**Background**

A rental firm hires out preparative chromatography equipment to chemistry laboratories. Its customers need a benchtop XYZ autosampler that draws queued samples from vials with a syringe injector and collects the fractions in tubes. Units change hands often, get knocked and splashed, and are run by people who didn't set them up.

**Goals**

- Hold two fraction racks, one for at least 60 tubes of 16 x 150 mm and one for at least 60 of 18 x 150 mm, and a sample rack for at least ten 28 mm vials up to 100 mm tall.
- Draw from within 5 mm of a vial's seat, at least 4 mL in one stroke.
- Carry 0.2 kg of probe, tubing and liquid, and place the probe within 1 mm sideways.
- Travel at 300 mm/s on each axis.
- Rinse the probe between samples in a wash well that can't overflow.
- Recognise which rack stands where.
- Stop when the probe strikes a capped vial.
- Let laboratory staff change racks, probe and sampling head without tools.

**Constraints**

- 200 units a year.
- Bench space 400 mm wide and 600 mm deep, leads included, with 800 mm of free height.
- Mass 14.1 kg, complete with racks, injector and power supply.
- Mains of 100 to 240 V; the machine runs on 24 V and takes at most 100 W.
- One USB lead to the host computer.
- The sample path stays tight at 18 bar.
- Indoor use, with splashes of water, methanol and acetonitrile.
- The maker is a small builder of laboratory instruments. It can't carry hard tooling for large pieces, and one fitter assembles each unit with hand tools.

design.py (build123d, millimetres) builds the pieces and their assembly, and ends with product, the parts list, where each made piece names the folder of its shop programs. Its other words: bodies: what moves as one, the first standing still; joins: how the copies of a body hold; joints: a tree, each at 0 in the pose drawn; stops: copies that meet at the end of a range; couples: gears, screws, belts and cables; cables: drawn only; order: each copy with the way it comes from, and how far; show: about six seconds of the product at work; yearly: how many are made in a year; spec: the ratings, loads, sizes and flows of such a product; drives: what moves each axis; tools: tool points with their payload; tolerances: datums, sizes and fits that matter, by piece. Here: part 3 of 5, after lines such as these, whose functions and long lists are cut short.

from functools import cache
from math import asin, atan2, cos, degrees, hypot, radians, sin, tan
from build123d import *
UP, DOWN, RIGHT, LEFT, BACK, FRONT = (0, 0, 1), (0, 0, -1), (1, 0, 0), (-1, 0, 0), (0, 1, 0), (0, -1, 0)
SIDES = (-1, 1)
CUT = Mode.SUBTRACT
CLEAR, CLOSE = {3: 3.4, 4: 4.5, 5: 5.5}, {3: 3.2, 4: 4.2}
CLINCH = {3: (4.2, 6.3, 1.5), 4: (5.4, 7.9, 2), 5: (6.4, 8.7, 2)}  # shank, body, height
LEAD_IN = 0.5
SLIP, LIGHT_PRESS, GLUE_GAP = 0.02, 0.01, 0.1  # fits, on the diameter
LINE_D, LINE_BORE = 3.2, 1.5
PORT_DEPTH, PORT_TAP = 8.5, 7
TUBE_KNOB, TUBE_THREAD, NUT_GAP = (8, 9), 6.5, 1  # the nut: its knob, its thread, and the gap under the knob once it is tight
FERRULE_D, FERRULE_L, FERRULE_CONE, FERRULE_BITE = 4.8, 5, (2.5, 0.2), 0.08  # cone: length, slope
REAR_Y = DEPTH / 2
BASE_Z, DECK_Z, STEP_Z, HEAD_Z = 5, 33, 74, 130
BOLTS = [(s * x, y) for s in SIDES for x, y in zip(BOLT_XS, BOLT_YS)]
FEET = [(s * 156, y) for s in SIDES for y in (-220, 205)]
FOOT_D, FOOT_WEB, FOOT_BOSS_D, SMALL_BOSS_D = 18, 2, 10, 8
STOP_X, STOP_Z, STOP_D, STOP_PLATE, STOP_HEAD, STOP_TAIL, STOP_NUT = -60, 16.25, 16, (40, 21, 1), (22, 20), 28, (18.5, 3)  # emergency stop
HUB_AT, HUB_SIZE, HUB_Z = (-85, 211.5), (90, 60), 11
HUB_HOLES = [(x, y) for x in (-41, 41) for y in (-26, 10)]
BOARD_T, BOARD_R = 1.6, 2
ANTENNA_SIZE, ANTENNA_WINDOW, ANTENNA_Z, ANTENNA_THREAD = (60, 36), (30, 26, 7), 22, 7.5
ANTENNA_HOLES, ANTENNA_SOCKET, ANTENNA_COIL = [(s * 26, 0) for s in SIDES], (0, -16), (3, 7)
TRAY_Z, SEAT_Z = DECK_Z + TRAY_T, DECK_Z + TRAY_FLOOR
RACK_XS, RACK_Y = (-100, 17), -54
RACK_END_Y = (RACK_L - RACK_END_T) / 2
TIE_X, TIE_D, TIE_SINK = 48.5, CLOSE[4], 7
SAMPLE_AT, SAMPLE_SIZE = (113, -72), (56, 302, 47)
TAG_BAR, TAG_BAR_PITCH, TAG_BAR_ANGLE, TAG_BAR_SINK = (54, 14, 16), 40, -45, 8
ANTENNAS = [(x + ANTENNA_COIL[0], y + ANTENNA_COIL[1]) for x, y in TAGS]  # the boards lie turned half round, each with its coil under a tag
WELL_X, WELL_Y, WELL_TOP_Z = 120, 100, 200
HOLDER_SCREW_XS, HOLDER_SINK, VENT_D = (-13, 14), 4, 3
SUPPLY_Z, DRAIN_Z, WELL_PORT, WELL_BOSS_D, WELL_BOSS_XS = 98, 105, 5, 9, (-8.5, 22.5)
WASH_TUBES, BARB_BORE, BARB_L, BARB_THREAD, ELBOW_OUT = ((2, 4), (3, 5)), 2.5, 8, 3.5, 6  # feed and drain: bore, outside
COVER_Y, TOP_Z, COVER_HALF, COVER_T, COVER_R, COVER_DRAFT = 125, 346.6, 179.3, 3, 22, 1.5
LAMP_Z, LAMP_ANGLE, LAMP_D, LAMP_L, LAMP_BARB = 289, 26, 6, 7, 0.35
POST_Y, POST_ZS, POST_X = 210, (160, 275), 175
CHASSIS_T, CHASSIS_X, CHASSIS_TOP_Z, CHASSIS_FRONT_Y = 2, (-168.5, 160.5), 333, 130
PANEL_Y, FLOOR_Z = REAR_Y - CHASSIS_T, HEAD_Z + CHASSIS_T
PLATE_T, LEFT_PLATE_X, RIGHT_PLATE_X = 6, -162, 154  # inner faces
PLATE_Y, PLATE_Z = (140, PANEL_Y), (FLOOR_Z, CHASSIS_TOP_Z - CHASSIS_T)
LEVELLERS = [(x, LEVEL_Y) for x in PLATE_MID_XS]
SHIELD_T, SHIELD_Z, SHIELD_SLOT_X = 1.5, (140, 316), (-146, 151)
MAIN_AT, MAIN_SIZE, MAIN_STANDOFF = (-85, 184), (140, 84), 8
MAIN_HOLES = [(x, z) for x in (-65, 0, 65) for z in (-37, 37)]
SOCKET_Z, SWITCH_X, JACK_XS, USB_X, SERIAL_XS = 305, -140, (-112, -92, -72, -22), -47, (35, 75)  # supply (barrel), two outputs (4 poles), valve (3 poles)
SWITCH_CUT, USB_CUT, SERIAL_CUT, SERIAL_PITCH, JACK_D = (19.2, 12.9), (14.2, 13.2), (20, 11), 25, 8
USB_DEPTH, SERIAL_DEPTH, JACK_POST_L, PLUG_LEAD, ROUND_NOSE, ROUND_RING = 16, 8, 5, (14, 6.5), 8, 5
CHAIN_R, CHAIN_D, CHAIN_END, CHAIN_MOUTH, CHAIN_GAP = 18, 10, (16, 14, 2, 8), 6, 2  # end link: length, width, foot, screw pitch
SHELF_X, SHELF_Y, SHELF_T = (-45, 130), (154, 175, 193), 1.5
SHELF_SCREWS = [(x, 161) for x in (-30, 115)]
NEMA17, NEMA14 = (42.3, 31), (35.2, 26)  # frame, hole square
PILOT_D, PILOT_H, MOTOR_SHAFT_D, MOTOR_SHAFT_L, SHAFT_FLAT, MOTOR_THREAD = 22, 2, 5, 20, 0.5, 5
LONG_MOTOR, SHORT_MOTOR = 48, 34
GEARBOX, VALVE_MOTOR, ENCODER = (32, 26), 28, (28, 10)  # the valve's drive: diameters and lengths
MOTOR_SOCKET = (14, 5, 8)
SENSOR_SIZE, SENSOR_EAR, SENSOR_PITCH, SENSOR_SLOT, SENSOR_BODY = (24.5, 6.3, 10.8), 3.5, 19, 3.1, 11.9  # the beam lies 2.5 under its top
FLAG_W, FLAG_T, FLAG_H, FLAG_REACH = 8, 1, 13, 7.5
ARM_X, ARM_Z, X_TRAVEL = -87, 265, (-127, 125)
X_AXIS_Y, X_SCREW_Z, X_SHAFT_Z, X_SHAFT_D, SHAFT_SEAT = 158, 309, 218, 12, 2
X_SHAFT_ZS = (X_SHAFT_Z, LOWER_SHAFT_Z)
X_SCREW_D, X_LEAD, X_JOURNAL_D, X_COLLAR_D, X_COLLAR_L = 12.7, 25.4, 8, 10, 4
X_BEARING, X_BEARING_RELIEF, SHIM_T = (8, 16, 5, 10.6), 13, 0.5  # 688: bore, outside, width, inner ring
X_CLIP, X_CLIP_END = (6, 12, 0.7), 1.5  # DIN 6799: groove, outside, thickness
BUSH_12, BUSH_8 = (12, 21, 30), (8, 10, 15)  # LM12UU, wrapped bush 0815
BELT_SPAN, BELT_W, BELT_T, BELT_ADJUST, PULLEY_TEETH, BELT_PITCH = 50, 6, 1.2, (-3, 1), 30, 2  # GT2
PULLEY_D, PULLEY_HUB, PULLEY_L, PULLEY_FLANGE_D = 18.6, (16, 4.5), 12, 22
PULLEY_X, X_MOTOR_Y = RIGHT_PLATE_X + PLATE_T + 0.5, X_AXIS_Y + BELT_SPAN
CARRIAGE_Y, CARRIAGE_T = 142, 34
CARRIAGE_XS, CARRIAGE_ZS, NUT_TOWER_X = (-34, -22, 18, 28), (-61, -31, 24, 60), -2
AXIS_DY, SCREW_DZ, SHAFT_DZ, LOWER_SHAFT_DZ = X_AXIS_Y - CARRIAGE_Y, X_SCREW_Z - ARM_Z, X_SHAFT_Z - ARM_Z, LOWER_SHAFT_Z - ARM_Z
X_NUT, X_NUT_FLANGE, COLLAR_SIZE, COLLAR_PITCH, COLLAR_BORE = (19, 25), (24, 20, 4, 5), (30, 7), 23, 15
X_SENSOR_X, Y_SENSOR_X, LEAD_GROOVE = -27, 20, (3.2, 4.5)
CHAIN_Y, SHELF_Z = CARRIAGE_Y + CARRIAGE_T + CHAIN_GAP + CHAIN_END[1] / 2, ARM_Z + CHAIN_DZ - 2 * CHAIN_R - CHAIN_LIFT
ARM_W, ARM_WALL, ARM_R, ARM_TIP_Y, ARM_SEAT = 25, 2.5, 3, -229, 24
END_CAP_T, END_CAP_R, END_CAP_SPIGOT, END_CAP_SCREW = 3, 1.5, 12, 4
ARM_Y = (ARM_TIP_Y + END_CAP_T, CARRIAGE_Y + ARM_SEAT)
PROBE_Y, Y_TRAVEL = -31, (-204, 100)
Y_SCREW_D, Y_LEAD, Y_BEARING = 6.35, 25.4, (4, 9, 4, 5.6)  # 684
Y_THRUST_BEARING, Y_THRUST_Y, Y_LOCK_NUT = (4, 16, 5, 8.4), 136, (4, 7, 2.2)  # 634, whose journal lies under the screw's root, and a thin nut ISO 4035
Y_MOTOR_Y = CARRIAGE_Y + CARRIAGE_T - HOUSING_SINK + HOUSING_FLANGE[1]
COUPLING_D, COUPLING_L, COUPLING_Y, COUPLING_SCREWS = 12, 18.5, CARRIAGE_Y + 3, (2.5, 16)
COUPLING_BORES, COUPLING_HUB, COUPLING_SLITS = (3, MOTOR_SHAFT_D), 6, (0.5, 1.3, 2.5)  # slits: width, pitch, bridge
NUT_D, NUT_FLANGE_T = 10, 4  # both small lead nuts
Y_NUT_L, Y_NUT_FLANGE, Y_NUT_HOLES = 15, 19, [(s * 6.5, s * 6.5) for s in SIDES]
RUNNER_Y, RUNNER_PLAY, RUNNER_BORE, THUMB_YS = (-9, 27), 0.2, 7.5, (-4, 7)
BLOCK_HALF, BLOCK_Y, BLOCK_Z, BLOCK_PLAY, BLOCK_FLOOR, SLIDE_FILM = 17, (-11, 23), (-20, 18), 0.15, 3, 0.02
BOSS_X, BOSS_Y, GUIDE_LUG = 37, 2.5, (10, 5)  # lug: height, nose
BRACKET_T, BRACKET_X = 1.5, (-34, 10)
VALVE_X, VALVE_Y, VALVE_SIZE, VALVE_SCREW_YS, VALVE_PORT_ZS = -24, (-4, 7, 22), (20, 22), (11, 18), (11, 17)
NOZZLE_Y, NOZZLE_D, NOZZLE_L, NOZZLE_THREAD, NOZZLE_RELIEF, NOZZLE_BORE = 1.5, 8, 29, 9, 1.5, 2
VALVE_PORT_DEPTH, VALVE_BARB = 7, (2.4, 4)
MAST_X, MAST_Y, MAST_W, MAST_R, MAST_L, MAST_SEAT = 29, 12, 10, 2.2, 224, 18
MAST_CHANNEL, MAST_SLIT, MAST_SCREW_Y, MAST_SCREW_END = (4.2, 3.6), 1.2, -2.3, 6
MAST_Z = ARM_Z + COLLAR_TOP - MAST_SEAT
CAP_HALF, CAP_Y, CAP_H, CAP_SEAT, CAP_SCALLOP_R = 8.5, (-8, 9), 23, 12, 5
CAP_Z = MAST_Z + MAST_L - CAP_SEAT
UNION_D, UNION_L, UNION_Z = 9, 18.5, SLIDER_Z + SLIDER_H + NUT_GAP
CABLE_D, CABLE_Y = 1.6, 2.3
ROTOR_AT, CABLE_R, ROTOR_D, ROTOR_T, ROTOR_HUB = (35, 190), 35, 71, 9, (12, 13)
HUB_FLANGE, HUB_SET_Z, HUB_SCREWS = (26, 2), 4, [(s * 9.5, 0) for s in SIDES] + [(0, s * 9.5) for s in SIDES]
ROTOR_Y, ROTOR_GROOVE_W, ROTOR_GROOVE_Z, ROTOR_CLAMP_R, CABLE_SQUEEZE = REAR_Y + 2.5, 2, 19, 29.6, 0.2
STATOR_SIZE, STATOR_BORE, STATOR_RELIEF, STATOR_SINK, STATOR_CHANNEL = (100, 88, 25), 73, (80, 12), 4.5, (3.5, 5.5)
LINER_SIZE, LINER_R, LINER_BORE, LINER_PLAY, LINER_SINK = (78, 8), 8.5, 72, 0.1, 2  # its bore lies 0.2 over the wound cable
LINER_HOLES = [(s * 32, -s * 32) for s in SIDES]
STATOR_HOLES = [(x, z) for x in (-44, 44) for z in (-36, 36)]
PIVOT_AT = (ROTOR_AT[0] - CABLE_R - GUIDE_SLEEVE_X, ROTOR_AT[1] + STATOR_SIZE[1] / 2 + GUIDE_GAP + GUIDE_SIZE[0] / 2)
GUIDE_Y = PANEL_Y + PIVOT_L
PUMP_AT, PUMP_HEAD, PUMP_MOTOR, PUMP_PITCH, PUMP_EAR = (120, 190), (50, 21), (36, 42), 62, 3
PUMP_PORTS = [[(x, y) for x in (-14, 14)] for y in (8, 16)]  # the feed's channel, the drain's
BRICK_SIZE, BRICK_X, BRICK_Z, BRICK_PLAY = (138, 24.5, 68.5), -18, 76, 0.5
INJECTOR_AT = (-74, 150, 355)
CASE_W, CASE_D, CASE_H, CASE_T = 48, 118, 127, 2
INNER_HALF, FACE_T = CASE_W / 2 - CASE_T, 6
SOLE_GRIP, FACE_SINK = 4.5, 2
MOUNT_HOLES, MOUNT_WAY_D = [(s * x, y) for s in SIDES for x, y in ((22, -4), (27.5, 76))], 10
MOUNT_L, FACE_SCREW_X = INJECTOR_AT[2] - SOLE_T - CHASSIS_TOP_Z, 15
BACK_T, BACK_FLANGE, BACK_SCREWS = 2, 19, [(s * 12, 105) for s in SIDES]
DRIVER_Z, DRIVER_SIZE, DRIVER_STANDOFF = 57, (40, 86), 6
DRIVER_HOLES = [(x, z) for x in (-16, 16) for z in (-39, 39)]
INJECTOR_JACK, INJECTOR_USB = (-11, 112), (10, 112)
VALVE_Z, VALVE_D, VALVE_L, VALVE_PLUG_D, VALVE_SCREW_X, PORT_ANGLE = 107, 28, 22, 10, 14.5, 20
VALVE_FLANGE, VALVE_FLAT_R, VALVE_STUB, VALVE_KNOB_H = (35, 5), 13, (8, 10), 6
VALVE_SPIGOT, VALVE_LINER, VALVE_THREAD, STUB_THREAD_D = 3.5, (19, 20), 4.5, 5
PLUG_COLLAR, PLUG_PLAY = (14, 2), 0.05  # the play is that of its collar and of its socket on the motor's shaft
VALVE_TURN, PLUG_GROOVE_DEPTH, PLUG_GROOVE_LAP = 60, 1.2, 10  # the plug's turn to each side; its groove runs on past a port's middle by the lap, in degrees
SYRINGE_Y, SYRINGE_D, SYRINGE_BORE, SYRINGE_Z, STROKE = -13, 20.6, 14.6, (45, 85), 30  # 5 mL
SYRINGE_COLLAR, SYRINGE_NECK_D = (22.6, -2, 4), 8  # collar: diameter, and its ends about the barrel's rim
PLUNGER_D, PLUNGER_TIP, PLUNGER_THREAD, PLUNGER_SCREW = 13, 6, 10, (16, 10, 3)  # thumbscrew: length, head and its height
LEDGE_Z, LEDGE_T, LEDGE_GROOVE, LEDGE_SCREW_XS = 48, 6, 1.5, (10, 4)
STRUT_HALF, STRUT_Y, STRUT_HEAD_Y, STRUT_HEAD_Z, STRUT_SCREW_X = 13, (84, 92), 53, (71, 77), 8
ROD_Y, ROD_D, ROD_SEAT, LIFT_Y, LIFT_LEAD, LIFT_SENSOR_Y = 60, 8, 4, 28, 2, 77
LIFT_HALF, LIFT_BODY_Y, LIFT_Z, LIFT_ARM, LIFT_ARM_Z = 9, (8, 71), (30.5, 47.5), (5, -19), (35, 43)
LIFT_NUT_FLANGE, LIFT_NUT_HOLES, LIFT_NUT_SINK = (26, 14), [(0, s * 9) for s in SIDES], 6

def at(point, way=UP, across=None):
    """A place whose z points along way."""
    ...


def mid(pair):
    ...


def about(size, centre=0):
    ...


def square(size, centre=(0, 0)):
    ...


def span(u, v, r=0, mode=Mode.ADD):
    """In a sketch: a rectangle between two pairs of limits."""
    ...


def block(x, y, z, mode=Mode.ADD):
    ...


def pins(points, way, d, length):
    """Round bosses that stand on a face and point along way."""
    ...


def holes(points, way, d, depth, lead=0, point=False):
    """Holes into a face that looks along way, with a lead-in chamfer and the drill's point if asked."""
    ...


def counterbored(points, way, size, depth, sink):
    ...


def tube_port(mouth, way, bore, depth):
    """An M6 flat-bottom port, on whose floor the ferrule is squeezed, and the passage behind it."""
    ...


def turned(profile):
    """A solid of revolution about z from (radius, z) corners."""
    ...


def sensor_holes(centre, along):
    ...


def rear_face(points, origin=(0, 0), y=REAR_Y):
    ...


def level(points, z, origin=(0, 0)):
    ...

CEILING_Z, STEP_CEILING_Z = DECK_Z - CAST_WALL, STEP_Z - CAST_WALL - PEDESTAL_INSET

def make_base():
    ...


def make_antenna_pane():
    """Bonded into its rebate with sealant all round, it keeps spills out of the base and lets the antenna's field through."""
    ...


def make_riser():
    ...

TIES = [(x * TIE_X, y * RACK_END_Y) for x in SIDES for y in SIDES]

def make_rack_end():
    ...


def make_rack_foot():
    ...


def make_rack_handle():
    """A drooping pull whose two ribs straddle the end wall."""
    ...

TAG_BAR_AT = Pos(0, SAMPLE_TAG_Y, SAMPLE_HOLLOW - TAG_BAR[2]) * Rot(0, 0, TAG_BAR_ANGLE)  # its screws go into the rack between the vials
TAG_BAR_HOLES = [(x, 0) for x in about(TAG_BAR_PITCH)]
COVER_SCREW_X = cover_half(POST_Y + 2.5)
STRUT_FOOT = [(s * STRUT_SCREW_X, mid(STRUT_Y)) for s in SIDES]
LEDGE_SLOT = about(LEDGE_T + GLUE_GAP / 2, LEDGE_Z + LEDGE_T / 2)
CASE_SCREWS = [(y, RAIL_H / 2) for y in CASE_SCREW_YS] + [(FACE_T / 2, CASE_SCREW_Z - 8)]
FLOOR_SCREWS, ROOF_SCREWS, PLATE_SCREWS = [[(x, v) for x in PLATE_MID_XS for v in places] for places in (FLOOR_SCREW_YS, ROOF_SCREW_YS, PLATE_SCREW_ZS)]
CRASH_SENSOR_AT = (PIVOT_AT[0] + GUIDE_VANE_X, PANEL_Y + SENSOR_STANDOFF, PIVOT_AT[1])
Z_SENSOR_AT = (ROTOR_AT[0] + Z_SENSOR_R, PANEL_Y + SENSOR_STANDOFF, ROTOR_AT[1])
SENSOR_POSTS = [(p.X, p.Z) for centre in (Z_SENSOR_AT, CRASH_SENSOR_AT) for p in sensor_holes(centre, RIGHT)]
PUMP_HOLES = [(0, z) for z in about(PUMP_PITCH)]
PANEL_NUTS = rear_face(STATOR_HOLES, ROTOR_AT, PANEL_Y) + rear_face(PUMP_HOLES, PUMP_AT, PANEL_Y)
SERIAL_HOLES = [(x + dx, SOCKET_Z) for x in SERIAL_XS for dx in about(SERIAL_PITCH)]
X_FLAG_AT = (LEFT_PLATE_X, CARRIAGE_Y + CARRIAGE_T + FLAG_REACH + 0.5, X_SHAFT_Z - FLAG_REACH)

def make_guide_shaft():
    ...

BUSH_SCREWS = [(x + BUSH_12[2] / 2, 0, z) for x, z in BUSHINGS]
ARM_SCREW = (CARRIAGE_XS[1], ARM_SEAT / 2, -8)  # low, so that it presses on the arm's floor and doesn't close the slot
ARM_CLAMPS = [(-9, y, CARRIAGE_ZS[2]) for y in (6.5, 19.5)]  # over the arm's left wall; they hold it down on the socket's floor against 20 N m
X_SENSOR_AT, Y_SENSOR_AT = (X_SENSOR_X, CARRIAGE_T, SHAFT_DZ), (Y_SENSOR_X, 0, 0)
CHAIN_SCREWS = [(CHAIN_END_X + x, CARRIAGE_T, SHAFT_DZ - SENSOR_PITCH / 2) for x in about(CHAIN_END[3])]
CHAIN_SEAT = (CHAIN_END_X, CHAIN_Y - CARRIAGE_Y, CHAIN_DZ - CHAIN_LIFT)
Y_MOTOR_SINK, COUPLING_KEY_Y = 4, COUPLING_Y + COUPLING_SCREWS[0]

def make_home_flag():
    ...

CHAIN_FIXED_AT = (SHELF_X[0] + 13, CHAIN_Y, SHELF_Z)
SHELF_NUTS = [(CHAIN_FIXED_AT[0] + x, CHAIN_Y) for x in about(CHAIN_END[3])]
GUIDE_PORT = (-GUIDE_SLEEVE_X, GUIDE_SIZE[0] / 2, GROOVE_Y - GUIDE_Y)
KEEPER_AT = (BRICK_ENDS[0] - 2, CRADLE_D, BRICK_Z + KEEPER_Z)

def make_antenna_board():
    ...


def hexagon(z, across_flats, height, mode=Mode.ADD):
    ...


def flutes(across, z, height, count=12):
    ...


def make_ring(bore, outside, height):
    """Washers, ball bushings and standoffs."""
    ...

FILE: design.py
@cache
def make_stepper(frame, length):
    """The stator with its end bells; the shaft leaves along +z, the keyed socket is on -y."""
    side, pitch = frame
    with BuildPart() as motor:
        with BuildSketch() as plan:
            Rectangle(side, side)
            chamfer(plan.vertices(), 3)
        extrude(amount=-length)
        with BuildSketch(Plane.XY.offset(-8)):  # the stack of laminations has deeper corners than the bells
            with GridLocations(side, side, 2, 2):
                RegularPolygon(6, 4)
        extrude(amount=16 - length, mode=CUT)
        pins([(0, 0, 0)], UP, PILOT_D, PILOT_H)
        block(about(MOTOR_SOCKET[0]), (-side / 2 - MOTOR_SOCKET[1], 0), (-length, MOTOR_SOCKET[2] - length))
        holes([(0, 0, -7)], UP, 0.6 * side + 0.6, length - 14)
        holes([(0, 0, PILOT_H)], UP, MOTOR_SHAFT_D + 0.04, length)
        holes(level(square(pitch), 0), UP, 3, MOTOR_THREAD)
    return motor.part


VALVE_DRIVE_L = GEARBOX[1] + VALVE_MOTOR + ENCODER[1]


def make_valve_drive():
    """A planetary gearbox with a NEMA 14 flange, its motor and its encoder; the keyed socket is behind."""
    side, pitch = NEMA14
    with BuildPart() as drive:
        for z, length in ((0, MOTOR_THREAD + 1), (-GEARBOX[1], VALVE_MOTOR)):
            with BuildSketch(Plane.XY.offset(z)) as plan:
                Rectangle(side, side)
                chamfer(plan.vertices(), 3)
            extrude(amount=-length)
        pins([(0, 0, 0)], UP, PILOT_D, PILOT_H)
        pins([(0, 0, 0)], DOWN, *GEARBOX)
        pins([(0, 0, 0)], DOWN, ENCODER[0], VALVE_DRIVE_L)
        block(about(MOTOR_SOCKET[0]), about(MOTOR_SOCKET[2]), (-VALVE_DRIVE_L - MOTOR_SOCKET[1], -VALVE_DRIVE_L))
        holes([(0, 0, -7)], UP, 0.6 * side + 0.6, GEARBOX[1] - 14)
        holes([(0, 0, PILOT_H)], UP, MOTOR_SHAFT_D + 0.04, GEARBOX[1])
        holes(level(square(pitch), 0), UP, 3, MOTOR_THREAD)
    return drive.part


def motor_rotor(frame, length):
    pins([(0, 0, 7.05 - length)], UP, 0.6 * frame[0], length - 14.1)
    pins([(0, 0, 3 - length)], UP, MOTOR_SHAFT_D, length + PILOT_H - 2.5)


@cache
def make_stepper_rotor(frame, length):
    with BuildPart() as rotor:
        motor_rotor(frame, length)
        pins([(0, 0, 0)], UP, MOTOR_SHAFT_D, MOTOR_SHAFT_L)
        block(about(MOTOR_SHAFT_D), (MOTOR_SHAFT_D / 2 - SHAFT_FLAT, MOTOR_SHAFT_D), (5, MOTOR_SHAFT_L), CUT)
    return rotor.part


LIFT_SCREW_L = LEDGE_Z + LEDGE_T - 1


def make_syringe_screw():
    """The syringe motor's rotor, whose shaft is the lead screw."""
    with BuildPart() as rotor:
        motor_rotor(NEMA17, SHORT_MOTOR)
        pins([(0, 0, PILOT_H + 0.2)], UP, Y_SCREW_D, LIFT_SCREW_L - PILOT_H - 0.2)
    return rotor.part


def small_nut(flange, length, screws):
    """A flanged lead nut; the flange's seat lies at z = 0, the body under it."""
    with BuildPart() as nut:
        extrude(flange, NUT_FLANGE_T)
        pins([(0, 0, 0)], DOWN, NUT_D, length)
        holes([(0, 0, NUT_FLANGE_T)], UP, Y_SCREW_D + 0.06, length + NUT_FLANGE_T)
        holes(level(screws, NUT_FLANGE_T), UP, CLOSE[3], NUT_FLANGE_T)
    return nut.part


def make_y_nut():
    return small_nut(RectangleRounded(Y_NUT_FLANGE, Y_NUT_FLANGE, 2), Y_NUT_L, Y_NUT_HOLES)


def make_syringe_nut():
    return small_nut(SlotOverall(*LIFT_NUT_FLANGE, rotation=90), LIFT_Z[1] - LIFT_Z[0] - LIFT_NUT_SINK, LIFT_NUT_HOLES)


def make_rotor_hub():
    (hub_d, length), (flange_d, t) = ROTOR_HUB, HUB_FLANGE
    with BuildPart() as hub:
        pins([(0, 0, length)], DOWN, hub_d, length)
        pins([(0, 0, length)], DOWN, flange_d, t)
        holes([(0, 0, 0)], DOWN, MOTOR_SHAFT_D + SLIP, length)
        holes([(0, hub_d / 2, HUB_SET_Z)], BACK, 3, hub_d / 2)
        holes(level(HUB_SCREWS, length), UP, CLOSE[3], t)
    return hub.part


X_CLIP_X = LEFT_PLATE_X - PLATE_T - SHIM_T - X_CLIP[2]
X_SCREW_START = X_CLIP_X - X_CLIP_END


def make_x_screw():
    """Along z, from its left end. It hangs between the clip and the pulley, which is set for no end play."""
    left, right, end = [x - X_SCREW_START for x in (LEFT_PLATE_X, RIGHT_PLATE_X, PULLEY_X + PULLEY_L)]
    with BuildPart() as screw:
        pins([(0, 0, 0)], UP, X_CLIP[0], end)
        pins([(0, 0, 0)], UP, X_JOURNAL_D - SLIP, X_CLIP_END)
        pins([(0, 0, end)], DOWN, X_JOURNAL_D - SLIP, end - X_CLIP_END - X_CLIP[2] - 0.05)
        pins([(0, 0, left)], UP, X_COLLAR_D, right - left)
        pins([(0, 0, left + X_COLLAR_L)], UP, X_SCREW_D, right - left - 2 * X_COLLAR_L)
        block(about(X_JOURNAL_D), (X_JOURNAL_D / 2 - SHAFT_FLAT, X_JOURNAL_D), (end - PULLEY_L, end), CUT)
    return screw.part


def make_x_nut():
    with BuildPart() as nut:
        with BuildSketch():
            RectangleRounded(*X_NUT_FLANGE[:2], X_NUT_FLANGE[3])
        extrude(amount=X_NUT_FLANGE[2])
        pins([(0, 0, 0)], DOWN, *X_NUT)
        holes([(0, 0, X_NUT_FLANGE[2])], UP, X_SCREW_D + 0.06, X_NUT[1] + X_NUT_FLANGE[2])
    return nut.part


Y_SCREW_START = ARM_Y[0] + END_CAP_SPIGOT - Y_BEARING[2]
Y_LOCK_Y = Y_THRUST_Y + Y_THRUST_BEARING[2]
Y_LOCK_THREAD = (Y_LOCK_Y - 0.5 - Y_SCREW_START, COUPLING_Y - 0.5 - Y_SCREW_START)


def make_y_screw():
    """Along z, from its tip. The lock nut draws its shoulder against the fixed bearing; the tip's bearing floats."""
    shoulder, hub = Y_THRUST_Y - Y_SCREW_START, COUPLING_Y - Y_SCREW_START
    stub = COUPLING_BORES[0]
    with BuildPart() as screw:
        pins([(0, 0, 0)], UP, Y_BEARING[0], Y_BEARING[2])
        pins([(0, 0, Y_BEARING[2])], UP, Y_BEARING[0] + 1, 1)  # meets the tip bearing's inner ring only
        pins([(0, 0, Y_BEARING[2] + 1)], UP, Y_SCREW_D, shoulder - Y_BEARING[2] - 1)
        pins([(0, 0, shoulder)], UP, Y_THRUST_BEARING[0], Y_LOCK_THREAD[1] - shoulder)
        pins([(0, 0, shoulder)], UP, stub, hub + COUPLING_HUB - shoulder)
        block(about(stub), (stub / 2 - SHAFT_FLAT, stub), (hub, hub + COUPLING_HUB), CUT)
    return screw.part


def make_y_coupling():
    """Its slits give along the axis, so the screw's thrust doesn't reach the motor."""
    r, (width, pitch, bridge) = COUPLING_D / 2, COUPLING_SLITS
    with BuildPart() as coupling:
        turned([(0, 0), (r - LEAD_IN, 0), (r, LEAD_IN), (r, COUPLING_L - LEAD_IN), (r - LEAD_IN, COUPLING_L), (0, COUPLING_L)])
        holes([(0, 0, 0)], DOWN, COUPLING_BORES[0] + SLIP, COUPLING_L)
        holes([(0, 0, COUPLING_L)], UP, COUPLING_BORES[1] + SLIP, COUPLING_L - COUPLING_HUB)
        holes([(0, r, z) for z in COUPLING_SCREWS], BACK, 3, r)
        for k, turn in enumerate((0, 180, 90, 270)):
            with Locations(Pos(0, 0, COUPLING_HUB + width + k * pitch) * Rot(0, 0, turn)):
                block((bridge - r, r), about(COUPLING_D), (0, width), CUT)
    return coupling.part


def make_pulley(bore):
    hub_d, hub_l = PULLEY_HUB
    with BuildPart() as pulley:
        pins([(0, 0, 0)], UP, hub_d, hub_l)
        pins([(0, 0, z) for z in (hub_l, PULLEY_L - 0.5)], UP, PULLEY_FLANGE_D, 0.5)
        with BuildSketch(Plane.XY.offset(hub_l + 0.5)):
            Circle(PULLEY_D / 2)
            with PolarLocations(PULLEY_D / 2 - 0.15, PULLEY_TEETH):
                Circle(0.3 * BELT_PITCH, mode=CUT)
        extrude(amount=PULLEY_L - hub_l - 1)
        holes([(0, 0, 0)], DOWN, bore + SLIP, PULLEY_L)
        holes([(0, hub_d / 2, hub_l / 2)], BACK, 3, hub_d / 2)
    return pulley.part


def make_belt():
    with BuildPart() as belt:
        with BuildSketch():
            SlotCenterToCenter(BELT_SPAN, PULLEY_D + 2 * BELT_T)
            SlotCenterToCenter(BELT_SPAN, PULLEY_D, mode=CUT)
        extrude(amount=BELT_W)
    return belt.part


@cache
def make_home_switch():
    length, width, height = SENSOR_SIZE
    with BuildPart() as switch:
        block(about(length), about(width), (0, SENSOR_EAR))
        block(about(SENSOR_BODY), about(width), (0, height))
        block(about(SENSOR_SLOT), about(width), (SENSOR_EAR, height), CUT)
        holes(sensor_holes((0, 0, 0), RIGHT), DOWN, 3.3, SENSOR_EAR)
    return switch.part


@cache
def make_chain_end():
    """The cable chain's end link: a foot with two screws, and the mouth that the chain leaves along +x."""
    length, width, foot_t, pitch = CHAIN_END
    with BuildPart() as link:
        block(about(length), about(width), (0, foot_t))
        block((length / 2 - 1, length / 2 + CHAIN_MOUTH), about(width), (0, CHAIN_D + 2 * foot_t))
        holes([(length / 2 + CHAIN_MOUTH, 0, foot_t + CHAIN_D / 2)], RIGHT, CHAIN_D, CHAIN_MOUTH + 1)
        holes([(x, 0, 0) for x in about(pitch)], DOWN, CLEAR[3], foot_t)
    return link.part


def make_pump_housing():
    """Head and gear motor of the wash pump; z points to the rear, y up."""
    head_d, head_l = PUMP_HEAD
    with BuildPart() as pump:
        with BuildSketch():
            SlotCenterToCenter(PUMP_PITCH, 12, rotation=90)
        extrude(amount=PUMP_EAR)
        pins([(0, 0, 0)], UP, head_d, head_l)
        pins([(0, 0, 0)], DOWN, *PUMP_MOTOR)
        for ports, (bore, d) in zip(PUMP_PORTS, WASH_TUBES):
            pins([(x, 0, z) for x, z in ports], FRONT, d, head_d / 2 + 4)
            holes([(x, -head_d / 2 - 4, z) for x, z in ports], FRONT, bore, head_d / 2)
        holes([(0, 0, head_l)], UP, head_d - 8, head_l - PUMP_EAR)
        holes([(0, 0, PUMP_EAR)], UP, 6.04, 20)
        holes(level(PUMP_HOLES, PUMP_EAR), UP, CLEAR[3], PUMP_EAR)
    return pump.part


def make_pump_rotor():
    head_d, head_l = PUMP_HEAD
    with BuildPart() as rotor:
        pins([(0, 0, PUMP_EAR - 19.95)], UP, 6, head_l - PUMP_EAR + 19)
        pins([(0, 0, z) for z in (PUMP_EAR + 0.05, head_l - 2.05)], UP, head_d - 14, 2)
        with BuildSketch(Plane.XY.offset(PUMP_EAR + 1)):
            with PolarLocations(head_d / 2 - 11, 3):
                Circle(5)
        extrude(amount=head_l - PUMP_EAR - 2)
    return rotor.part


def make_pump_shoe():
    with BuildPart() as shoe:
        pins([(0, 0, 0)], UP, PUMP_HEAD[0], 2)
    return shoe.part


def make_power_supply():
    with BuildPart() as brick:
        block(about(BRICK_SIZE[0]), (0, BRICK_SIZE[1]), (0, BRICK_SIZE[2]))
        fillet(brick.edges(), 4)
        block(about(20, -BRICK_SIZE[0] / 2), about(15, BRICK_SIZE[1] / 2), about(23, BRICK_SIZE[2] / 2), CUT)  # IEC mains inlet, at the end away from the wash tubes
    return brick.part


def make_power_switch():
    with BuildPart() as switch:
        block(about(21), about(15), (0, 2))
        block(about(19), about(12.7), (-11, 0))
        block(about(7.8), about(4.8), (-17.1, 0))
        with BuildSketch(Plane.XZ):
            Polygon((-8.3, 2), (8.3, 2), (8.3, 5.1), (0, 3.1), (-8.3, 3.1), align=None)
        extrude(amount=5, both=True)
        for s in SIDES:  # snap barbs
            block(about(0.5, s * 9.75), about(5), (-CHASSIS_T - 2, -CHASSIS_T))
    return switch.part


@cache
def make_dc_socket():
    with BuildPart() as jack:
        turned([(0, -13), (3.25, -13), (3.25, -8), (JACK_D / 2, -8), (JACK_D / 2, 0), (5, 0), (5, 2), (2.8, 2), (2.8, -8), (0, -8)])
    return jack.part


@cache
def make_dc_plug():
    """A right-angle plug; its lead leaves along +x."""
    with BuildPart() as plug:
        pins([(0, 0, 0)], DOWN, 5.6, 9)
        pins([(0, 0, 0)], UP, 9, 11)
        pins([(0, 0, PLUG_LEAD[1])], RIGHT, 7, PLUG_LEAD[0])
    return plug.part


@cache
def make_round_socket(poles):
    """An M8 panel socket to IEC 61076-2-104; a plug with other poles doesn't enter it."""
    with BuildPart() as socket:
        turned([(0, -13), (3.25, -13), (3.25, -8), (JACK_D / 2, -8), (JACK_D / 2, ROUND_NOSE), (0, ROUND_NOSE)])
        hexagon(0, 10, 2)
        with BuildSketch(Plane.XY.offset(ROUND_NOSE)):
            with PolarLocations(1.7, poles):
                Circle(0.55)
        extrude(amount=-5, mode=CUT)
    return socket.part


@cache
def make_round_plug():
    """A right-angle M8 plug, whose ring screws on to its socket; its lead leaves along +x."""
    with BuildPart() as plug:
        turned([(JACK_D / 2, -ROUND_RING), (5.25, -ROUND_RING), (5.25, 1), (4.5, 1), (4.5, 11), (0, 11), (0, 0), (JACK_D / 2, 0)])
        pins([(0, 0, PLUG_LEAD[1])], RIGHT, 7, PLUG_LEAD[0])
    return plug.part


@cache
def make_usb_socket():
    """A snap-in type B panel socket."""
    w, h = USB_CUT
    with BuildPart() as socket:
        block(about(w + 3), about(h + 3), (0, 1.5))
        block(about(w - 0.2), about(h - 0.2), (-USB_DEPTH, 0))
        for s in SIDES:
            block(about(5), about(0.6, s * (h / 2 + 0.2)), (-CHASSIS_T - 2, -CHASSIS_T))
        block(about(8.5), about(7.8), (-8, 1.5), CUT)
    return socket.part


@cache
def make_serial_socket():
    with BuildPart() as socket:
        with BuildSketch():
            RectangleRounded(30.8, 12.5, 1)
        extrude(amount=1)
        with BuildSketch() as shell:
            Trapezoid(17, 8.3, 80)
            fillet(shell.vertices(), 2.5)
        extrude(amount=6)
        block(about(SERIAL_CUT[0] - 1), about(SERIAL_CUT[1] - 1), (-SERIAL_DEPTH, 0))
        holes([(x, 0, 1) for x in about(SERIAL_PITCH)], UP, 3.2, 1)
    return socket.part


def make_lamp():
    r = (LAMP_D - 0.1) / 2
    with BuildPart() as lamp:
        barb = [(r - LEAD_IN, -LAMP_L), (r + LAMP_BARB, -COVER_T - LEAD_IN), (r, -COVER_T - LEAD_IN)]
        turned([(0, -LAMP_L), *barb, (r, 0), (r + 1, 0), (r + 1, 0.8), (r - 0.5, 1.2), (r - 1.5, 2.2), (0, 2.6)])
    return lamp.part


def make_stop_plate():
    """The yellow ground under the emergency stop."""
    length, width, t = STOP_PLATE
    with BuildPart() as plate:
        with BuildSketch():
            RectangleRounded(length, width, 3)
            Circle(STOP_D / 2 + 0.1, mode=CUT)
        extrude(amount=t)
    return plate.part


def make_stop_button():
    """Its flange seats on the yellow plate at z = 0."""
    r, (head_d, high) = STOP_D / 2, STOP_HEAD
    with BuildPart() as button:
        turned([(0, -STOP_TAIL), (r - 1, -STOP_TAIL), (r - 1, -10), (r, -10), (r, 0), (r + 2, 0), (r + 2, 2), (r - 1, 2), (r - 1, high - 10),
                (head_d / 2, high - 10), (head_d / 2, high - 3), (head_d / 2 - 3, high), (0, high)])
    return button.part


def ferrule_cone(height):
    """The corner of a ferrule's cone at that height over the port's floor."""
    length, slope = FERRULE_CONE
    return FERRULE_D / 2 - slope * (height - FERRULE_L + length), height


@cache
def make_ferrule(tube):
    """As swaged on its tube; it stands on the port's floor."""
    r = (tube - FERRULE_BITE) / 2
    with BuildPart() as ferrule:
        turned([(r, 0), (FERRULE_D / 2, 0), ferrule_cone(FERRULE_L - FERRULE_CONE[0]), ferrule_cone(FERRULE_L), (r, FERRULE_L)])
    return ferrule.part


@cache
def make_tube_nut(tube, high=TUBE_KNOB[1]):
    """A finger-tight M6 nut about its port's mouth. Its cone lands on the ferrule while its knob is still clear."""
    r, knob, tip = (tube + 0.1) / 2, TUBE_KNOB[0], NUT_GAP - TUBE_THREAD
    wide, narrow = [(x, z - PORT_DEPTH) for x, z in map(ferrule_cone, (PORT_DEPTH + tip, FERRULE_L + 0.5))]
    with BuildPart() as nut:
        turned([wide, (2.7, tip), (3, tip + 0.3), (3, NUT_GAP), (knob / 2, NUT_GAP), (knob / 2, NUT_GAP + high), (r, NUT_GAP + high), (r, narrow[1]), narrow])
        flutes(knob, NUT_GAP + high / 2, high)
    return nut.part


def make_probe_union():
    with BuildPart() as union:
        pins([(0, 0, 0)], UP, UNION_D, UNION_L)
        for z, way in ((0, DOWN), (UNION_L, UP)):
            tube_port((0, 0, z), way, LINE_BORE, UNION_L)
    return union.part


def make_drain_barb():
    r = BARB_BORE / 2
    with BuildPart() as barb:
        turned([(r, -BARB_THREAD), (WELL_PORT / 2, -BARB_THREAD), (WELL_PORT / 2, 0), (1.8, 0), (1.8, BARB_L - 3), (2.2, BARB_L - 3), (1.6, BARB_L), (r, BARB_L)])
        hexagon(0, 7, 2.5)
        holes([(0, 0, BARB_L)], UP, BARB_BORE, BARB_L)
    return barb.part


def make_supply_elbow():
    """Its stem lies along z, its barb points along +y."""
    with BuildPart() as elbow:
        pins([(0, 0, 0)], DOWN, WELL_PORT, BARB_THREAD)
        pins([(0, 0, 0)], UP, 8, ELBOW_OUT + 3)
        pins([(0, 0, ELBOW_OUT)], BACK, 4, BARB_L + 4)
        holes([(0, 0, -BARB_THREAD)], DOWN, BARB_BORE, BARB_THREAD + ELBOW_OUT + BARB_BORE / 2)
        holes([(0, BARB_L + 4, ELBOW_OUT)], BACK, BARB_BORE - 0.1, BARB_L + 4)
    return elbow.part


def make_diverter_body():
    """The wetted body of the collect-or-waste valve: nozzle below, feed and waste ports on its left."""
    w, h = VALVE_SIZE
    with BuildPart() as body:
        with BuildSketch():
            span(about(w), VALVE_Y[:2], 1.5)
        extrude(amount=h)
        pins([(-w / 2, NOZZLE_Y, z) for z in VALVE_PORT_ZS], LEFT, *VALVE_BARB)
        holes([(0, NOZZLE_Y, 0)], DOWN, 6, VALVE_PORT_DEPTH)
        holes([(0, NOZZLE_Y, 0)], DOWN, 2, h - 3)
        holes([(-w / 2 - VALVE_BARB[1], NOZZLE_Y, z) for z in VALVE_PORT_ZS], LEFT, 1.5, w / 2 + VALVE_BARB[1])
    return body.part


def make_diverter_coil():
    w, h = VALVE_SIZE
    with BuildPart() as coil:
        with BuildSketch(Plane.XZ.offset(-VALVE_Y[1])) as section:
            span(about(w), (0, h + 2))
            fillet(section.vertices().group_by(Axis.Y)[-1], 6)
        extrude(amount=VALVE_Y[1] - VALVE_Y[2])
        holes([(0, y, 0) for y in VALVE_SCREW_YS], DOWN, 3, 6)
    return coil.part


PORT_WAYS = [(s * sin(radians(PORT_ANGLE)), 0, cos(radians(PORT_ANGLE))) for s in SIDES]
VALVE_PORTS = [(Vector(0, SYRINGE_Y, 0) + Vector(way) * VALVE_FLAT_R, way, d) for way, d in (*[(way, STUB_THREAD_D) for way in PORT_WAYS], (DOWN, 6))]


def make_valve_body():
    """The metal housing of the injector's three-port valve; its origin lies on its axis, in its flange's seat.
    Its spigot carries the syringe's thrust into the face, with under 5 MPa at the motor's stall, and leaves the plug free of it."""
    with BuildPart() as valve:
        with BuildSketch(Plane.XZ):
            Circle(VALVE_D / 2)
            for _, (x, _, z), _ in VALVE_PORTS:  # a flat for each port
                with Locations(Rot(0, 0, degrees(atan2(z, x)))):
                    span((VALVE_FLAT_R, VALVE_D), about(VALVE_D), mode=CUT)
        extrude(amount=VALVE_L)
        chamfer(valve.edges().group_by(Axis.Y)[0], LEAD_IN)
        pins([(0, 0, 0)], FRONT, *VALVE_FLANGE)
        pins([(0, 0, 0)], BACK, PILOT_D - SLIP, VALVE_SPIGOT)
        holes([(0, VALVE_SPIGOT, 0)], BACK, VALVE_LINER[0], VALVE_SPIGOT + VALVE_LINER[1])
        holes([(0, 0, 0)], BACK, VALVE_PLUG_D + 0.4, VALVE_L)
        for mouth, way, d in VALVE_PORTS:
            holes([mouth], way, d, VALVE_THREAD)
        counterbored([(s * VALVE_SCREW_X, -VALVE_L, 0) for s in SIDES], FRONT, 3, VALVE_L, VALVE_L - VALVE_FLANGE[1])
    return valve.part


def make_valve_liner():
    """The PTFE seat, which the housing squeezes on to the plug, and on which the stubs and the syringe seal."""
    with BuildPart() as liner:
        pins([(0, 0, 0)], FRONT, *VALVE_LINER)
        holes([(0, 0, 0)], BACK, VALVE_PLUG_D, VALVE_L)
        holes([(0, -VALVE_LINER[1], 0)], FRONT, PLUG_COLLAR[0] + 0.4, PLUG_COLLAR[1] + 2 * PLUG_PLAY)
        for mouth, way, d in VALVE_PORTS:
            holes([mouth], way, d, VALVE_THREAD)
            holes([mouth], way, LINE_BORE, VALVE_FLAT_R)
    return liner.part


def make_valve_stub():
    d, length = VALVE_STUB
    with BuildPart() as stub:
        pins([(0, 0, 0)], UP, d, length)
        pins([(0, 0, 0)], DOWN, STUB_THREAD_D, VALVE_THREAD)
        tube_port((0, 0, length), UP, LINE_BORE, length + VALVE_THREAD)
    return stub.part


def make_valve_plug():
    """It slides on to the motor's D shaft, whose flat turns it; its collar keeps it between the valve's seat and housing.
    Its groove joins the syringe to the probe's port at one end of its turn and to the waste port at the other; in the middle both are shut."""
    reach = 180 - PORT_ANGLE - VALVE_TURN + PLUG_GROOVE_LAP
    with BuildPart() as plug:
        pins([(0, 0, 0.1)], UP, VALVE_PLUG_D, VALVE_L)
        pins([(0, 0, VALVE_LINER[1] - PLUG_PLAY)], DOWN, *PLUG_COLLAR)
        with BuildSketch():
            Circle((MOTOR_SHAFT_D + PLUG_PLAY) / 2)
            span(about(MOTOR_SHAFT_D), ((MOTOR_SHAFT_D + PLUG_PLAY) / 2 - SHAFT_FLAT, MOTOR_SHAFT_D), mode=CUT)
        extrude(amount=MOTOR_SHAFT_L - FACE_T + 0.5, mode=CUT)
        chamfer(plug.faces().sort_by(Axis.Z)[0].inner_wires()[0].edges(), LEAD_IN)
        with BuildSketch(Plane.YZ) as groove:
            span((-VALVE_PLUG_D, PLUG_GROOVE_DEPTH - VALVE_PLUG_D / 2), about(LINE_BORE, -SYRINGE_Y))
        revolve(groove.sketch.rotate(Axis.Z, -reach), Axis.Z, 2 * reach, mode=CUT)
    return plug.part


def make_syringe_barrel():
    return make_ring(SYRINGE_BORE, SYRINGE_D, SYRINGE_Z[1] - SYRINGE_Z[0])


SYRINGE_NECK = VALVE_Z - VALVE_FLAT_R - SYRINGE_Z[1]
PLUNGER_L = SYRINGE_Z[1] - LIFT_ARM_Z[1] - PLUNGER_TIP - 0.2


def make_syringe_cap():
    """Stands on the barrel's upper rim, and screws into the valve."""
    (collar, low, high), r, neck, top = SYRINGE_COLLAR, SYRINGE_D / 2, SYRINGE_NECK_D / 2, SYRINGE_NECK + VALVE_THREAD
    with BuildPart() as cap:
        turned([(LINE_BORE / 2, 0), (r, 0), (r, low), (collar / 2, low), (collar / 2, high - LEAD_IN), (collar / 2 - LEAD_IN, high), (neck, high), (neck, SYRINGE_NECK),
                (3, SYRINGE_NECK), (3, top), (LINE_BORE / 2, top)])
        flutes(collar, low, high - low, 24)
    return cap.part


def make_syringe_plunger():
    with BuildPart() as plunger:
        pins([(0, 0, 0)], UP, PLUNGER_D, PLUNGER_L)
        holes([(0, 0, 0)], DOWN, 3, PLUNGER_THREAD)
    return plunger.part


# ---------------------------------------------------------------- places

CARRIAGE = Pos(ARM_X, CARRIAGE_Y, ARM_Z)
Z_UNIT = Pos(ARM_X, PROBE_Y, ARM_Z)
MAST = Pos(ARM_X + MAST_X, PROBE_Y + MAST_Y, 0)
DIVERTER = Z_UNIT * Pos(VALVE_X, 0, BLOCK_Z[1] + BRACKET_T)
INJECTOR = Pos(INJECTOR_AT)
INJECTOR_VALVE = INJECTOR * Pos(0, 0, VALVE_Z)
RACKS = [Pos(x, RACK_Y, SEAT_Z) for x in RACK_XS]
RACK_ENDS = [rack * Rot(0, 0, turn) * Pos(0, -RACK_END_Y, 0) for rack in RACKS for turn in (0, 180)]
SAMPLE = Pos(*SAMPLE_AT, SEAT_Z)


def behind(centre, y=REAR_Y):
    """A place on the rear panel: z to the rear, y up."""
    return at((centre[0], y, centre[1]), BACK, LEFT)


def along_x(x, y, z):
    """A place on a cross shaft: z to the right, y up."""
    return at((x, y, z), RIGHT, BACK)


def on_arm(y, way=BACK):
    """A place on the arm's axis, y up."""
    return at((ARM_X, y, ARM_Z), way, LEFT if way == BACK else RIGHT)

def flat_left(y, way=BACK):
    """A place on the arm's axis, y to the left, where the key reaches the coupling."""
    return at((ARM_X, y, ARM_Z), way, DOWN if way == BACK else UP)


X_MOTOR = at((RIGHT_PLATE_X, X_MOTOR_Y, X_SCREW_Z), RIGHT, UP)
Y_MOTOR = on_arm(Y_MOTOR_Y, FRONT)
Z_MOTOR = behind(ROTOR_AT, PANEL_Y)
Z_ROTOR = behind(ROTOR_AT, ROTOR_Y)
GUIDE = behind(PIVOT_AT, GUIDE_Y)
PUMP = behind(PUMP_AT)
SYRINGE_MOTOR = INJECTOR * at((0, LIFT_Y, LEDGE_Z + LEDGE_T), DOWN, RIGHT)
VALVE_TURNER = INJECTOR * at((0, FACE_T, VALVE_Z), FRONT, RIGHT)
SCREW_PULLEY, MOTOR_PULLEY = along_x(PULLEY_X, X_AXIS_Y, X_SCREW_Z), along_x(PULLEY_X, X_MOTOR_Y, X_SCREW_Z)
X_NUT_AT = along_x(ARM_X + CARRIAGE_XS[2], X_AXIS_Y, X_SCREW_Z)
X_BEARINGS = [along_x(x, X_AXIS_Y, X_SCREW_Z) for x in (LEFT_PLATE_X - PLATE_T, RIGHT_PLATE_X + PLATE_T - X_BEARING[2])]
COUPLING, Y_NUT_AT = flat_left(COUPLING_Y), on_arm(PROBE_Y + RUNNER_Y[1])
LIFT_NUT_AT = INJECTOR * at((0, LIFT_Y, LIFT_Z[0] + LIFT_NUT_SINK), DOWN, RIGHT)
SWITCHES = [CARRIAGE * at(X_SENSOR_AT, BACK, UP), CARRIAGE * at(Y_SENSOR_AT, FRONT, UP), at(Z_SENSOR_AT, BACK, RIGHT), at(CRASH_SENSOR_AT, BACK, RIGHT),
            INJECTOR * at((0, LIFT_SENSOR_Y, LEDGE_Z), DOWN, RIGHT)]  # X, Y, Z, crash, syringe
FLAGS = [along_x(*X_FLAG_AT), Z_UNIT * at((Y_SENSOR_X, BLOCK_Y[1], -FLAG_REACH), BACK, LEFT)]
CHAIN_ENDS = [Pos(CHAIN_FIXED_AT), CARRIAGE * Pos(CHAIN_SEAT)]
JACKS = [*[behind((x, SOCKET_Z)) for x in JACK_XS], INJECTOR * behind(INJECTOR_JACK, CASE_D)]
JACK_WALLS = [CHASSIS_T] * len(JACK_XS) + [BACK_T]
PLUGS = [JACKS[k] * Pos(0, 0, z) * Rot(0, 0, turn) for k, z, turn in ((0, 2, -90), (1, ROUND_NOSE, 90), (3, ROUND_NOSE, 90), (4, 2, -90))]  # supply, 24 V out, valve, injector
MAIN_BOARD = at((MAIN_AT[0], REAR_Y - MAIN_STANDOFF, MAIN_AT[1]), FRONT, RIGHT)
HUB_BOARD = Pos(*HUB_AT, HUB_Z)
ANTENNA_BOARDS = [at((x, y, ANTENNA_Z - BOARD_T), UP, LEFT) for x, y in ANTENNAS]
INJECTOR_BOARD = INJECTOR * at((0, CASE_D - DRIVER_STANDOFF, DRIVER_Z), FRONT, RIGHT)
POSTS = {-1: [at((LEFT_PLATE_X - PLATE_T, POST_Y, z), LEFT) for z in POST_ZS], 1: [at((RIGHT_PLATE_X + PLATE_T, POST_Y, z), RIGHT) for z in POST_ZS]}
POST_LS = {-1: POST_X + LEFT_PLATE_X - PLATE_T, 1: POST_X - RIGHT_PLATE_X - PLATE_T}
UNION = MAST * Pos(0, -MAST_Y, UNION_Z)
VALVE_STUBS = [INJECTOR_VALVE * at(mouth, way) for mouth, way, _ in VALVE_PORTS[:2]]
SLEEVE_PORTS = [MAST * Pos(0, CABLE_Y, CAP_Z + CAP_H), GUIDE * at(GUIDE_PORT, BACK)]  # the mouths of the tube ports
STUB_PORTS = [stub * Pos(0, 0, VALVE_STUB[1]) for stub in VALVE_STUBS]
PROBE_PORT, LINE_PORT = UNION * at((0, 0, 0), DOWN), UNION * Pos(0, 0, UNION_L)
ELBOW = at((WELL_X + WELL_BOSS_XS[0], WELL_Y, SUPPLY_Z), LEFT, UP)
BARB = at((WELL_X + WELL_BOSS_XS[1], WELL_Y, DRAIN_Z), RIGHT)
CRADLE = Pos(ROTOR_AT[0], REAR_Y, 0)


def on(frame, points, way=UP):
    return [frame * at(p, way) for p in points]


def world(points, way):
    return [at(p, way) for p in points]


def switch_screws(k):
    return on(SWITCHES[k], sensor_holes((0, 0, SENSOR_EAR), RIGHT))


def set_screw(frame, z, shaft_d, length):
    """Its tip bears on the shaft's flat."""
    return frame * at((0, shaft_d / 2 - SHAFT_FLAT + length, z), BACK)


# What each set of fasteners holds: the piece, and its places. Set screws and the Y screw's lock nut get thread locker.
FIXINGS = {
    "bolt nuts": ("Clinch nut M5", world(level(BOLTS, FLOOR_Z), UP)),
    "panel nuts": ("Clinch nut M3", world(PANEL_NUTS, FRONT)),
    "floor nuts": ("Clinch nut M3", world(level(SHELF_SCREWS, HEAD_Z), DOWN)),
    "shelf nuts": ("Clinch nut M3", world(level(SHELF_NUTS, SHELF_Z - SHELF_T), DOWN)),
    "roof nuts": ("Clinch nut M3", world(level(MOUNT_HOLES, PLATE_Z[1], INJECTOR_AT), DOWN)),
    "bracket nuts": ("Clinch nut M3", on(CHAIN_ENDS[1], [(x, 0, -SHELF_T) for x in about(CHAIN_END[3])], DOWN)),
    "back nuts": ("Clinch nut M3", on(INJECTOR, level(BACK_SCREWS, BACK_T))),
    "keeper nut": ("Clinch nut M4", on(CRADLE, [KEEPER_AT], BACK)),
    "keeper": ("Button screw M4x30", on(CRADLE, [Vector(KEEPER_AT) + (0, CLINCH[4][2], 0)], BACK)),
    "main standoffs": ("Standoff M3x8", world(rear_face(MAIN_HOLES, MAIN_AT), FRONT)),
    "hub standoffs": ("Standoff M3x6", world(level(HUB_HOLES, BASE_Z, HUB_AT), UP)),
    "sensor standoffs": ("Standoff M3x6", world(rear_face(SENSOR_POSTS, y=PANEL_Y), BACK)),
    "driver standoffs": ("Standoff M3x6", on(INJECTOR, rear_face(DRIVER_HOLES, (0, DRIVER_Z), CASE_D), FRONT)),
    "injector posts": ("Injector post", world(level(MOUNT_HOLES, CHASSIS_TOP_Z, INJECTOR_AT), UP)),
    "pivot standoff": ("Standoff M4x16", [behind(PIVOT_AT, PANEL_Y)]),
    "feet": ("Button screw M4x12", world(level(FEET, BASE_Z - FOOT_WEB), DOWN)),
    "head": ("Cap screw M5x65", world(level(BOLTS, STEP_CEILING_Z), DOWN)),
    "levelling": ("Set screw M5x10", world(level(LEVELLERS, HEAD_Z - 10), DOWN)),
    "hub board": ("Button screw M3x6", on(HUB_BOARD, level(HUB_HOLES, BOARD_T))),
    "antennas": ("Button screw M3x8", [p for board in ANTENNA_BOARDS for p in on(board, level(ANTENNA_HOLES, 0), DOWN)]),
    "main board": ("Button screw M3x6", on(MAIN_BOARD, level(MAIN_HOLES, BOARD_T))),
    "jack posts": ("Jack post", [at(p, BACK, UP) for p in rear_face(SERIAL_HOLES, y=REAR_Y + 1)]),
    "jack nuts": ("Nut M3", [at(p, FRONT, UP) for p in rear_face(SERIAL_HOLES, y=PANEL_Y)]),
    "z motor": ("Button screw M3x6", world(rear_face(square(NEMA17[1]), ROTOR_AT), BACK)),
    "z switch": ("Button screw M3x8", switch_screws(2)),
    "crash switch": ("Button screw M3x8", switch_screws(3)),
    "z rotor": ("Set screw M3x4", [set_screw(Z_ROTOR, HUB_SET_Z, MOTOR_SHAFT_D, 4)]),
    "rotor hub": ("Button screw M3x10", on(Z_ROTOR, level(HUB_SCREWS, ROTOR_HUB[1] - HUB_FLANGE[1]), DOWN)),
    "stator": ("Cap screw M3x25", world(rear_face(STATOR_HOLES, ROTOR_AT, REAR_Y + STATOR_SIZE[2] - STATOR_SINK), BACK)),
    "liner": ("Button screw M3x12", on(behind(ROTOR_AT), level(LINER_HOLES, STATOR_SIZE[2] - LINER_SINK))),
    "pump": ("Button screw M3x8", on(PUMP, level(PUMP_HOLES, PUMP_EAR))),
    "shelf": ("Button screw M3x6", world(level(SHELF_SCREWS, FLOOR_Z + SHELF_T), UP)),
    "fixed chain end": ("Button screw M3x6", on(CHAIN_ENDS[0], [(x, 0, CHAIN_END[2]) for x in about(CHAIN_END[3])])),
    "moving chain end": ("Button screw M3x6", on(CHAIN_ENDS[1], [(x, 0, CHAIN_END[2]) for x in about(CHAIN_END[3])])),
    "chain bracket": ("Button screw M3x6", on(CARRIAGE, [(x, y + SHELF_T, z) for x, y, z in CHAIN_SCREWS], BACK)),
    "plates from above": ("Button screw M3x8", world(level(ROOF_SCREWS, CHASSIS_TOP_Z), UP)),
    "plates from below": ("Button screw M3x8", world(level(FLOOR_SCREWS, HEAD_Z), DOWN)),
    "plates from behind": ("Button screw M3x8", world(rear_face(PLATE_SCREWS), BACK)),
    "shaft left": ("Button screw M5x12", [at((LEFT_PLATE_X - PLATE_T, X_AXIS_Y, z), LEFT) for z in X_SHAFT_ZS]),
    "shaft right": ("Button screw M5x12", [at((RIGHT_PLATE_X + PLATE_T, X_AXIS_Y, z), RIGHT) for z in X_SHAFT_ZS]),
    "x motor": ("Button screw M3x10", on(X_MOTOR, level(square(NEMA17[1]), PLATE_T))),
    "screw pulley": ("Set screw M3x4", [set_screw(SCREW_PULLEY, PULLEY_HUB[1] / 2, X_JOURNAL_D, 4)]),
    "motor pulley": ("Set screw M3x6", [set_screw(MOTOR_PULLEY, PULLEY_HUB[1] / 2, MOTOR_SHAFT_D, 6)]),
    "x flag": ("Button screw M3x6", [FLAGS[0] * Pos(0, 0, FLAG_T)]),
    "shield": ("Button screw M3x8", world(rear_face(PLATE_SCREWS, y=PLATE_Y[0] - SHIELD_T), FRONT)),
    "cover left": ("Cover screw", world([(-COVER_SCREW_X, POST_Y, z) for z in POST_ZS], LEFT)),
    "cover right": ("Cover screw", world([(COVER_SCREW_X, POST_Y, z) for z in POST_ZS], RIGHT)),
    "bushings": ("Set screw M4x5", on(CARRIAGE, [(x, AXIS_DY - BUSH_12[1] / 2 - 5, z) for x, _, z in BUSH_SCREWS], FRONT)),
    "arm side": ("Set screw M4x8", on(CARRIAGE, [(-ARM_W / 2 - 8, *ARM_SCREW[1:])], LEFT)),
    "arm top": ("Set screw M4x8", on(CARRIAGE, [(x, y, ARM_W / 2 + 8) for x, y, _ in ARM_CLAMPS])),
    "y nut": ("Button screw M3x12", on(Y_NUT_AT, level(Y_NUT_HOLES, NUT_FLANGE_T))),
    "collar": ("Cap screw M3x12", on(X_NUT_AT, level(square(COLLAR_PITCH), COLLAR_SIZE[1]))),
    "y motor": ("Cap screw M3x35", on(CARRIAGE, rear_face(square(NEMA17[1]), y=Y_MOTOR_SINK), FRONT)),
    "x switch": ("Button screw M3x8", switch_screws(0)),
    "y switch": ("Button screw M3x8", switch_screws(1)),
    "coupling front": ("Set screw M3x4", [set_screw(COUPLING, COUPLING_SCREWS[0], COUPLING_BORES[0], 4)]),
    "coupling rear": ("Set screw M3x4", [set_screw(COUPLING, COUPLING_SCREWS[1], COUPLING_BORES[1], 4)]),
    "end cap": ("End cap screw", [at((ARM_X, ARM_Y[0] + END_CAP_SCREW, ARM_Z - ARM_W / 2), DOWN)]),
    "y flag": ("Flag screw", [FLAGS[1] * Pos(0, 0, FLAG_T)]),
    "diverter": ("Button screw M3x6", on(DIVERTER, [(0, y, -BRACKET_T) for y in VALVE_SCREW_YS], DOWN)),
    "mast": ("Button screw M3x12", on(MAST, [(BOSS_X - MAST_X, MAST_SCREW_Y, MAST_Z + MAST_SCREW_END)], RIGHT)),
    "mast cap": ("Button screw M3x12", on(MAST, [(CAP_HALF, MAST_SCREW_Y, MAST_Z + MAST_L - MAST_SCREW_END)], RIGHT)),
    "well holder": ("Button screw M4x16", world([(WELL_X + x, WELL_Y, DECK_Z + HOLDER_SINK) for x in HOLDER_SCREW_XS], DOWN)),
    "left rack": ("Cap screw M4x100", on(RACKS[0], level(TIES, TIE_SINK), DOWN)),
    "right rack": ("Cap screw M4x100", on(RACKS[1], level(TIES, TIE_SINK), DOWN)),
    "tag holder": ("Button screw M4x16", on(SAMPLE * TAG_BAR_AT, level(TAG_BAR_HOLES, TAG_BAR_SINK), DOWN)),
    "injector": ("Button screw M3x12", on(INJECTOR, level(MOUNT_HOLES, 0))),
    "strut foot": ("Button screw M3x10", on(INJECTOR, level(STRUT_FOOT, -SOLE_GRIP), DOWN)),
    "strut": ("Button screw M3x12", on(INJECTOR, [(s * LEDGE_SCREW_XS[1], STRUT_Y[1], mid(LEDGE_SLOT)) for s in SIDES], BACK)),
    "guide rod": ("Set screw M3x6", on(INJECTOR, [((ROD_D - SLIP) / 2 + 6, ROD_Y, mid(STRUT_HEAD_Z))], RIGHT)),
    "syringe nut": ("Button screw M3x10", on(LIFT_NUT_AT, level(LIFT_NUT_HOLES, NUT_FLANGE_T))),
    "injector face": ("Button screw M3x10", on(INJECTOR, [(s * FACE_SCREW_X, FACE_T / 2, -SOLE_GRIP) for s in SIDES], DOWN)),
    "injector back": ("Button screw M3x8", on(INJECTOR, level(BACK_SCREWS, -SOLE_GRIP), DOWN)),
    "case left": ("Button screw M3x6", on(INJECTOR, [(-CASE_W / 2, y, z) for y, z in CASE_SCREWS], LEFT)),
    "case right": ("Button screw M3x6", on(INJECTOR, [(CASE_W / 2, y, z) for y, z in CASE_SCREWS], RIGHT)),
    "ledge": ("Button screw M3x8", on(INJECTOR, [(s * LEDGE_SCREW_XS[0], FACE_SINK, mid(LEDGE_SLOT)) for s in SIDES], FRONT)),
    "valve motor": ("Button screw M3x8", on(INJECTOR, rear_face(square(NEMA14[1]), (0, VALVE_Z), FACE_SINK), FRONT)),
    "valve": ("Button screw M3x10", on(INJECTOR_VALVE, [(s * VALVE_SCREW_X, -VALVE_FLANGE[1], 0) for s in SIDES], FRONT)),
    "syringe motor": ("Button screw M3x10", on(SYRINGE_MOTOR, level(square(NEMA17[1]), LEDGE_T))),
    "syringe switch": ("Button screw M3x8", switch_screws(4)),
    "plunger": ("Plunger thumbscrew", on(INJECTOR, [(0, SYRINGE_Y, LIFT_ARM_Z[0])], DOWN)),
    "injector board": ("Button screw M3x6", on(INJECTOR_BOARD, level(DRIVER_HOLES, BOARD_T))),
}


def fasteners(piece, shape):
    return [place * shape for name, places in FIXINGS.values() if name == piece for place in places]


def fixed(*what):
    """The names of the copies in those sets of fasteners."""
    count, names = {}, []
    for key, (piece, places) in FIXINGS.items():
        first = count.get(piece, 0)
        count[piece] = first + len(places)
        names += [f"{piece}-{first + k + 1}" for k in range(len(places)) if key in what]
    return names


if __name__ == "__main__":
    rack_end, rack_foot, rack_handle, flag, antenna = make_rack_end(), make_rack_foot(), make_rack_handle(), make_home_flag(), make_antenna_board()
    pane, stub, guide_shaft = make_antenna_pane(), make_valve_stub(), make_guide_shaft()
    assembly = Compound(children=[
        make_base(),  # Base-1
        make_riser(),  # Riser-1
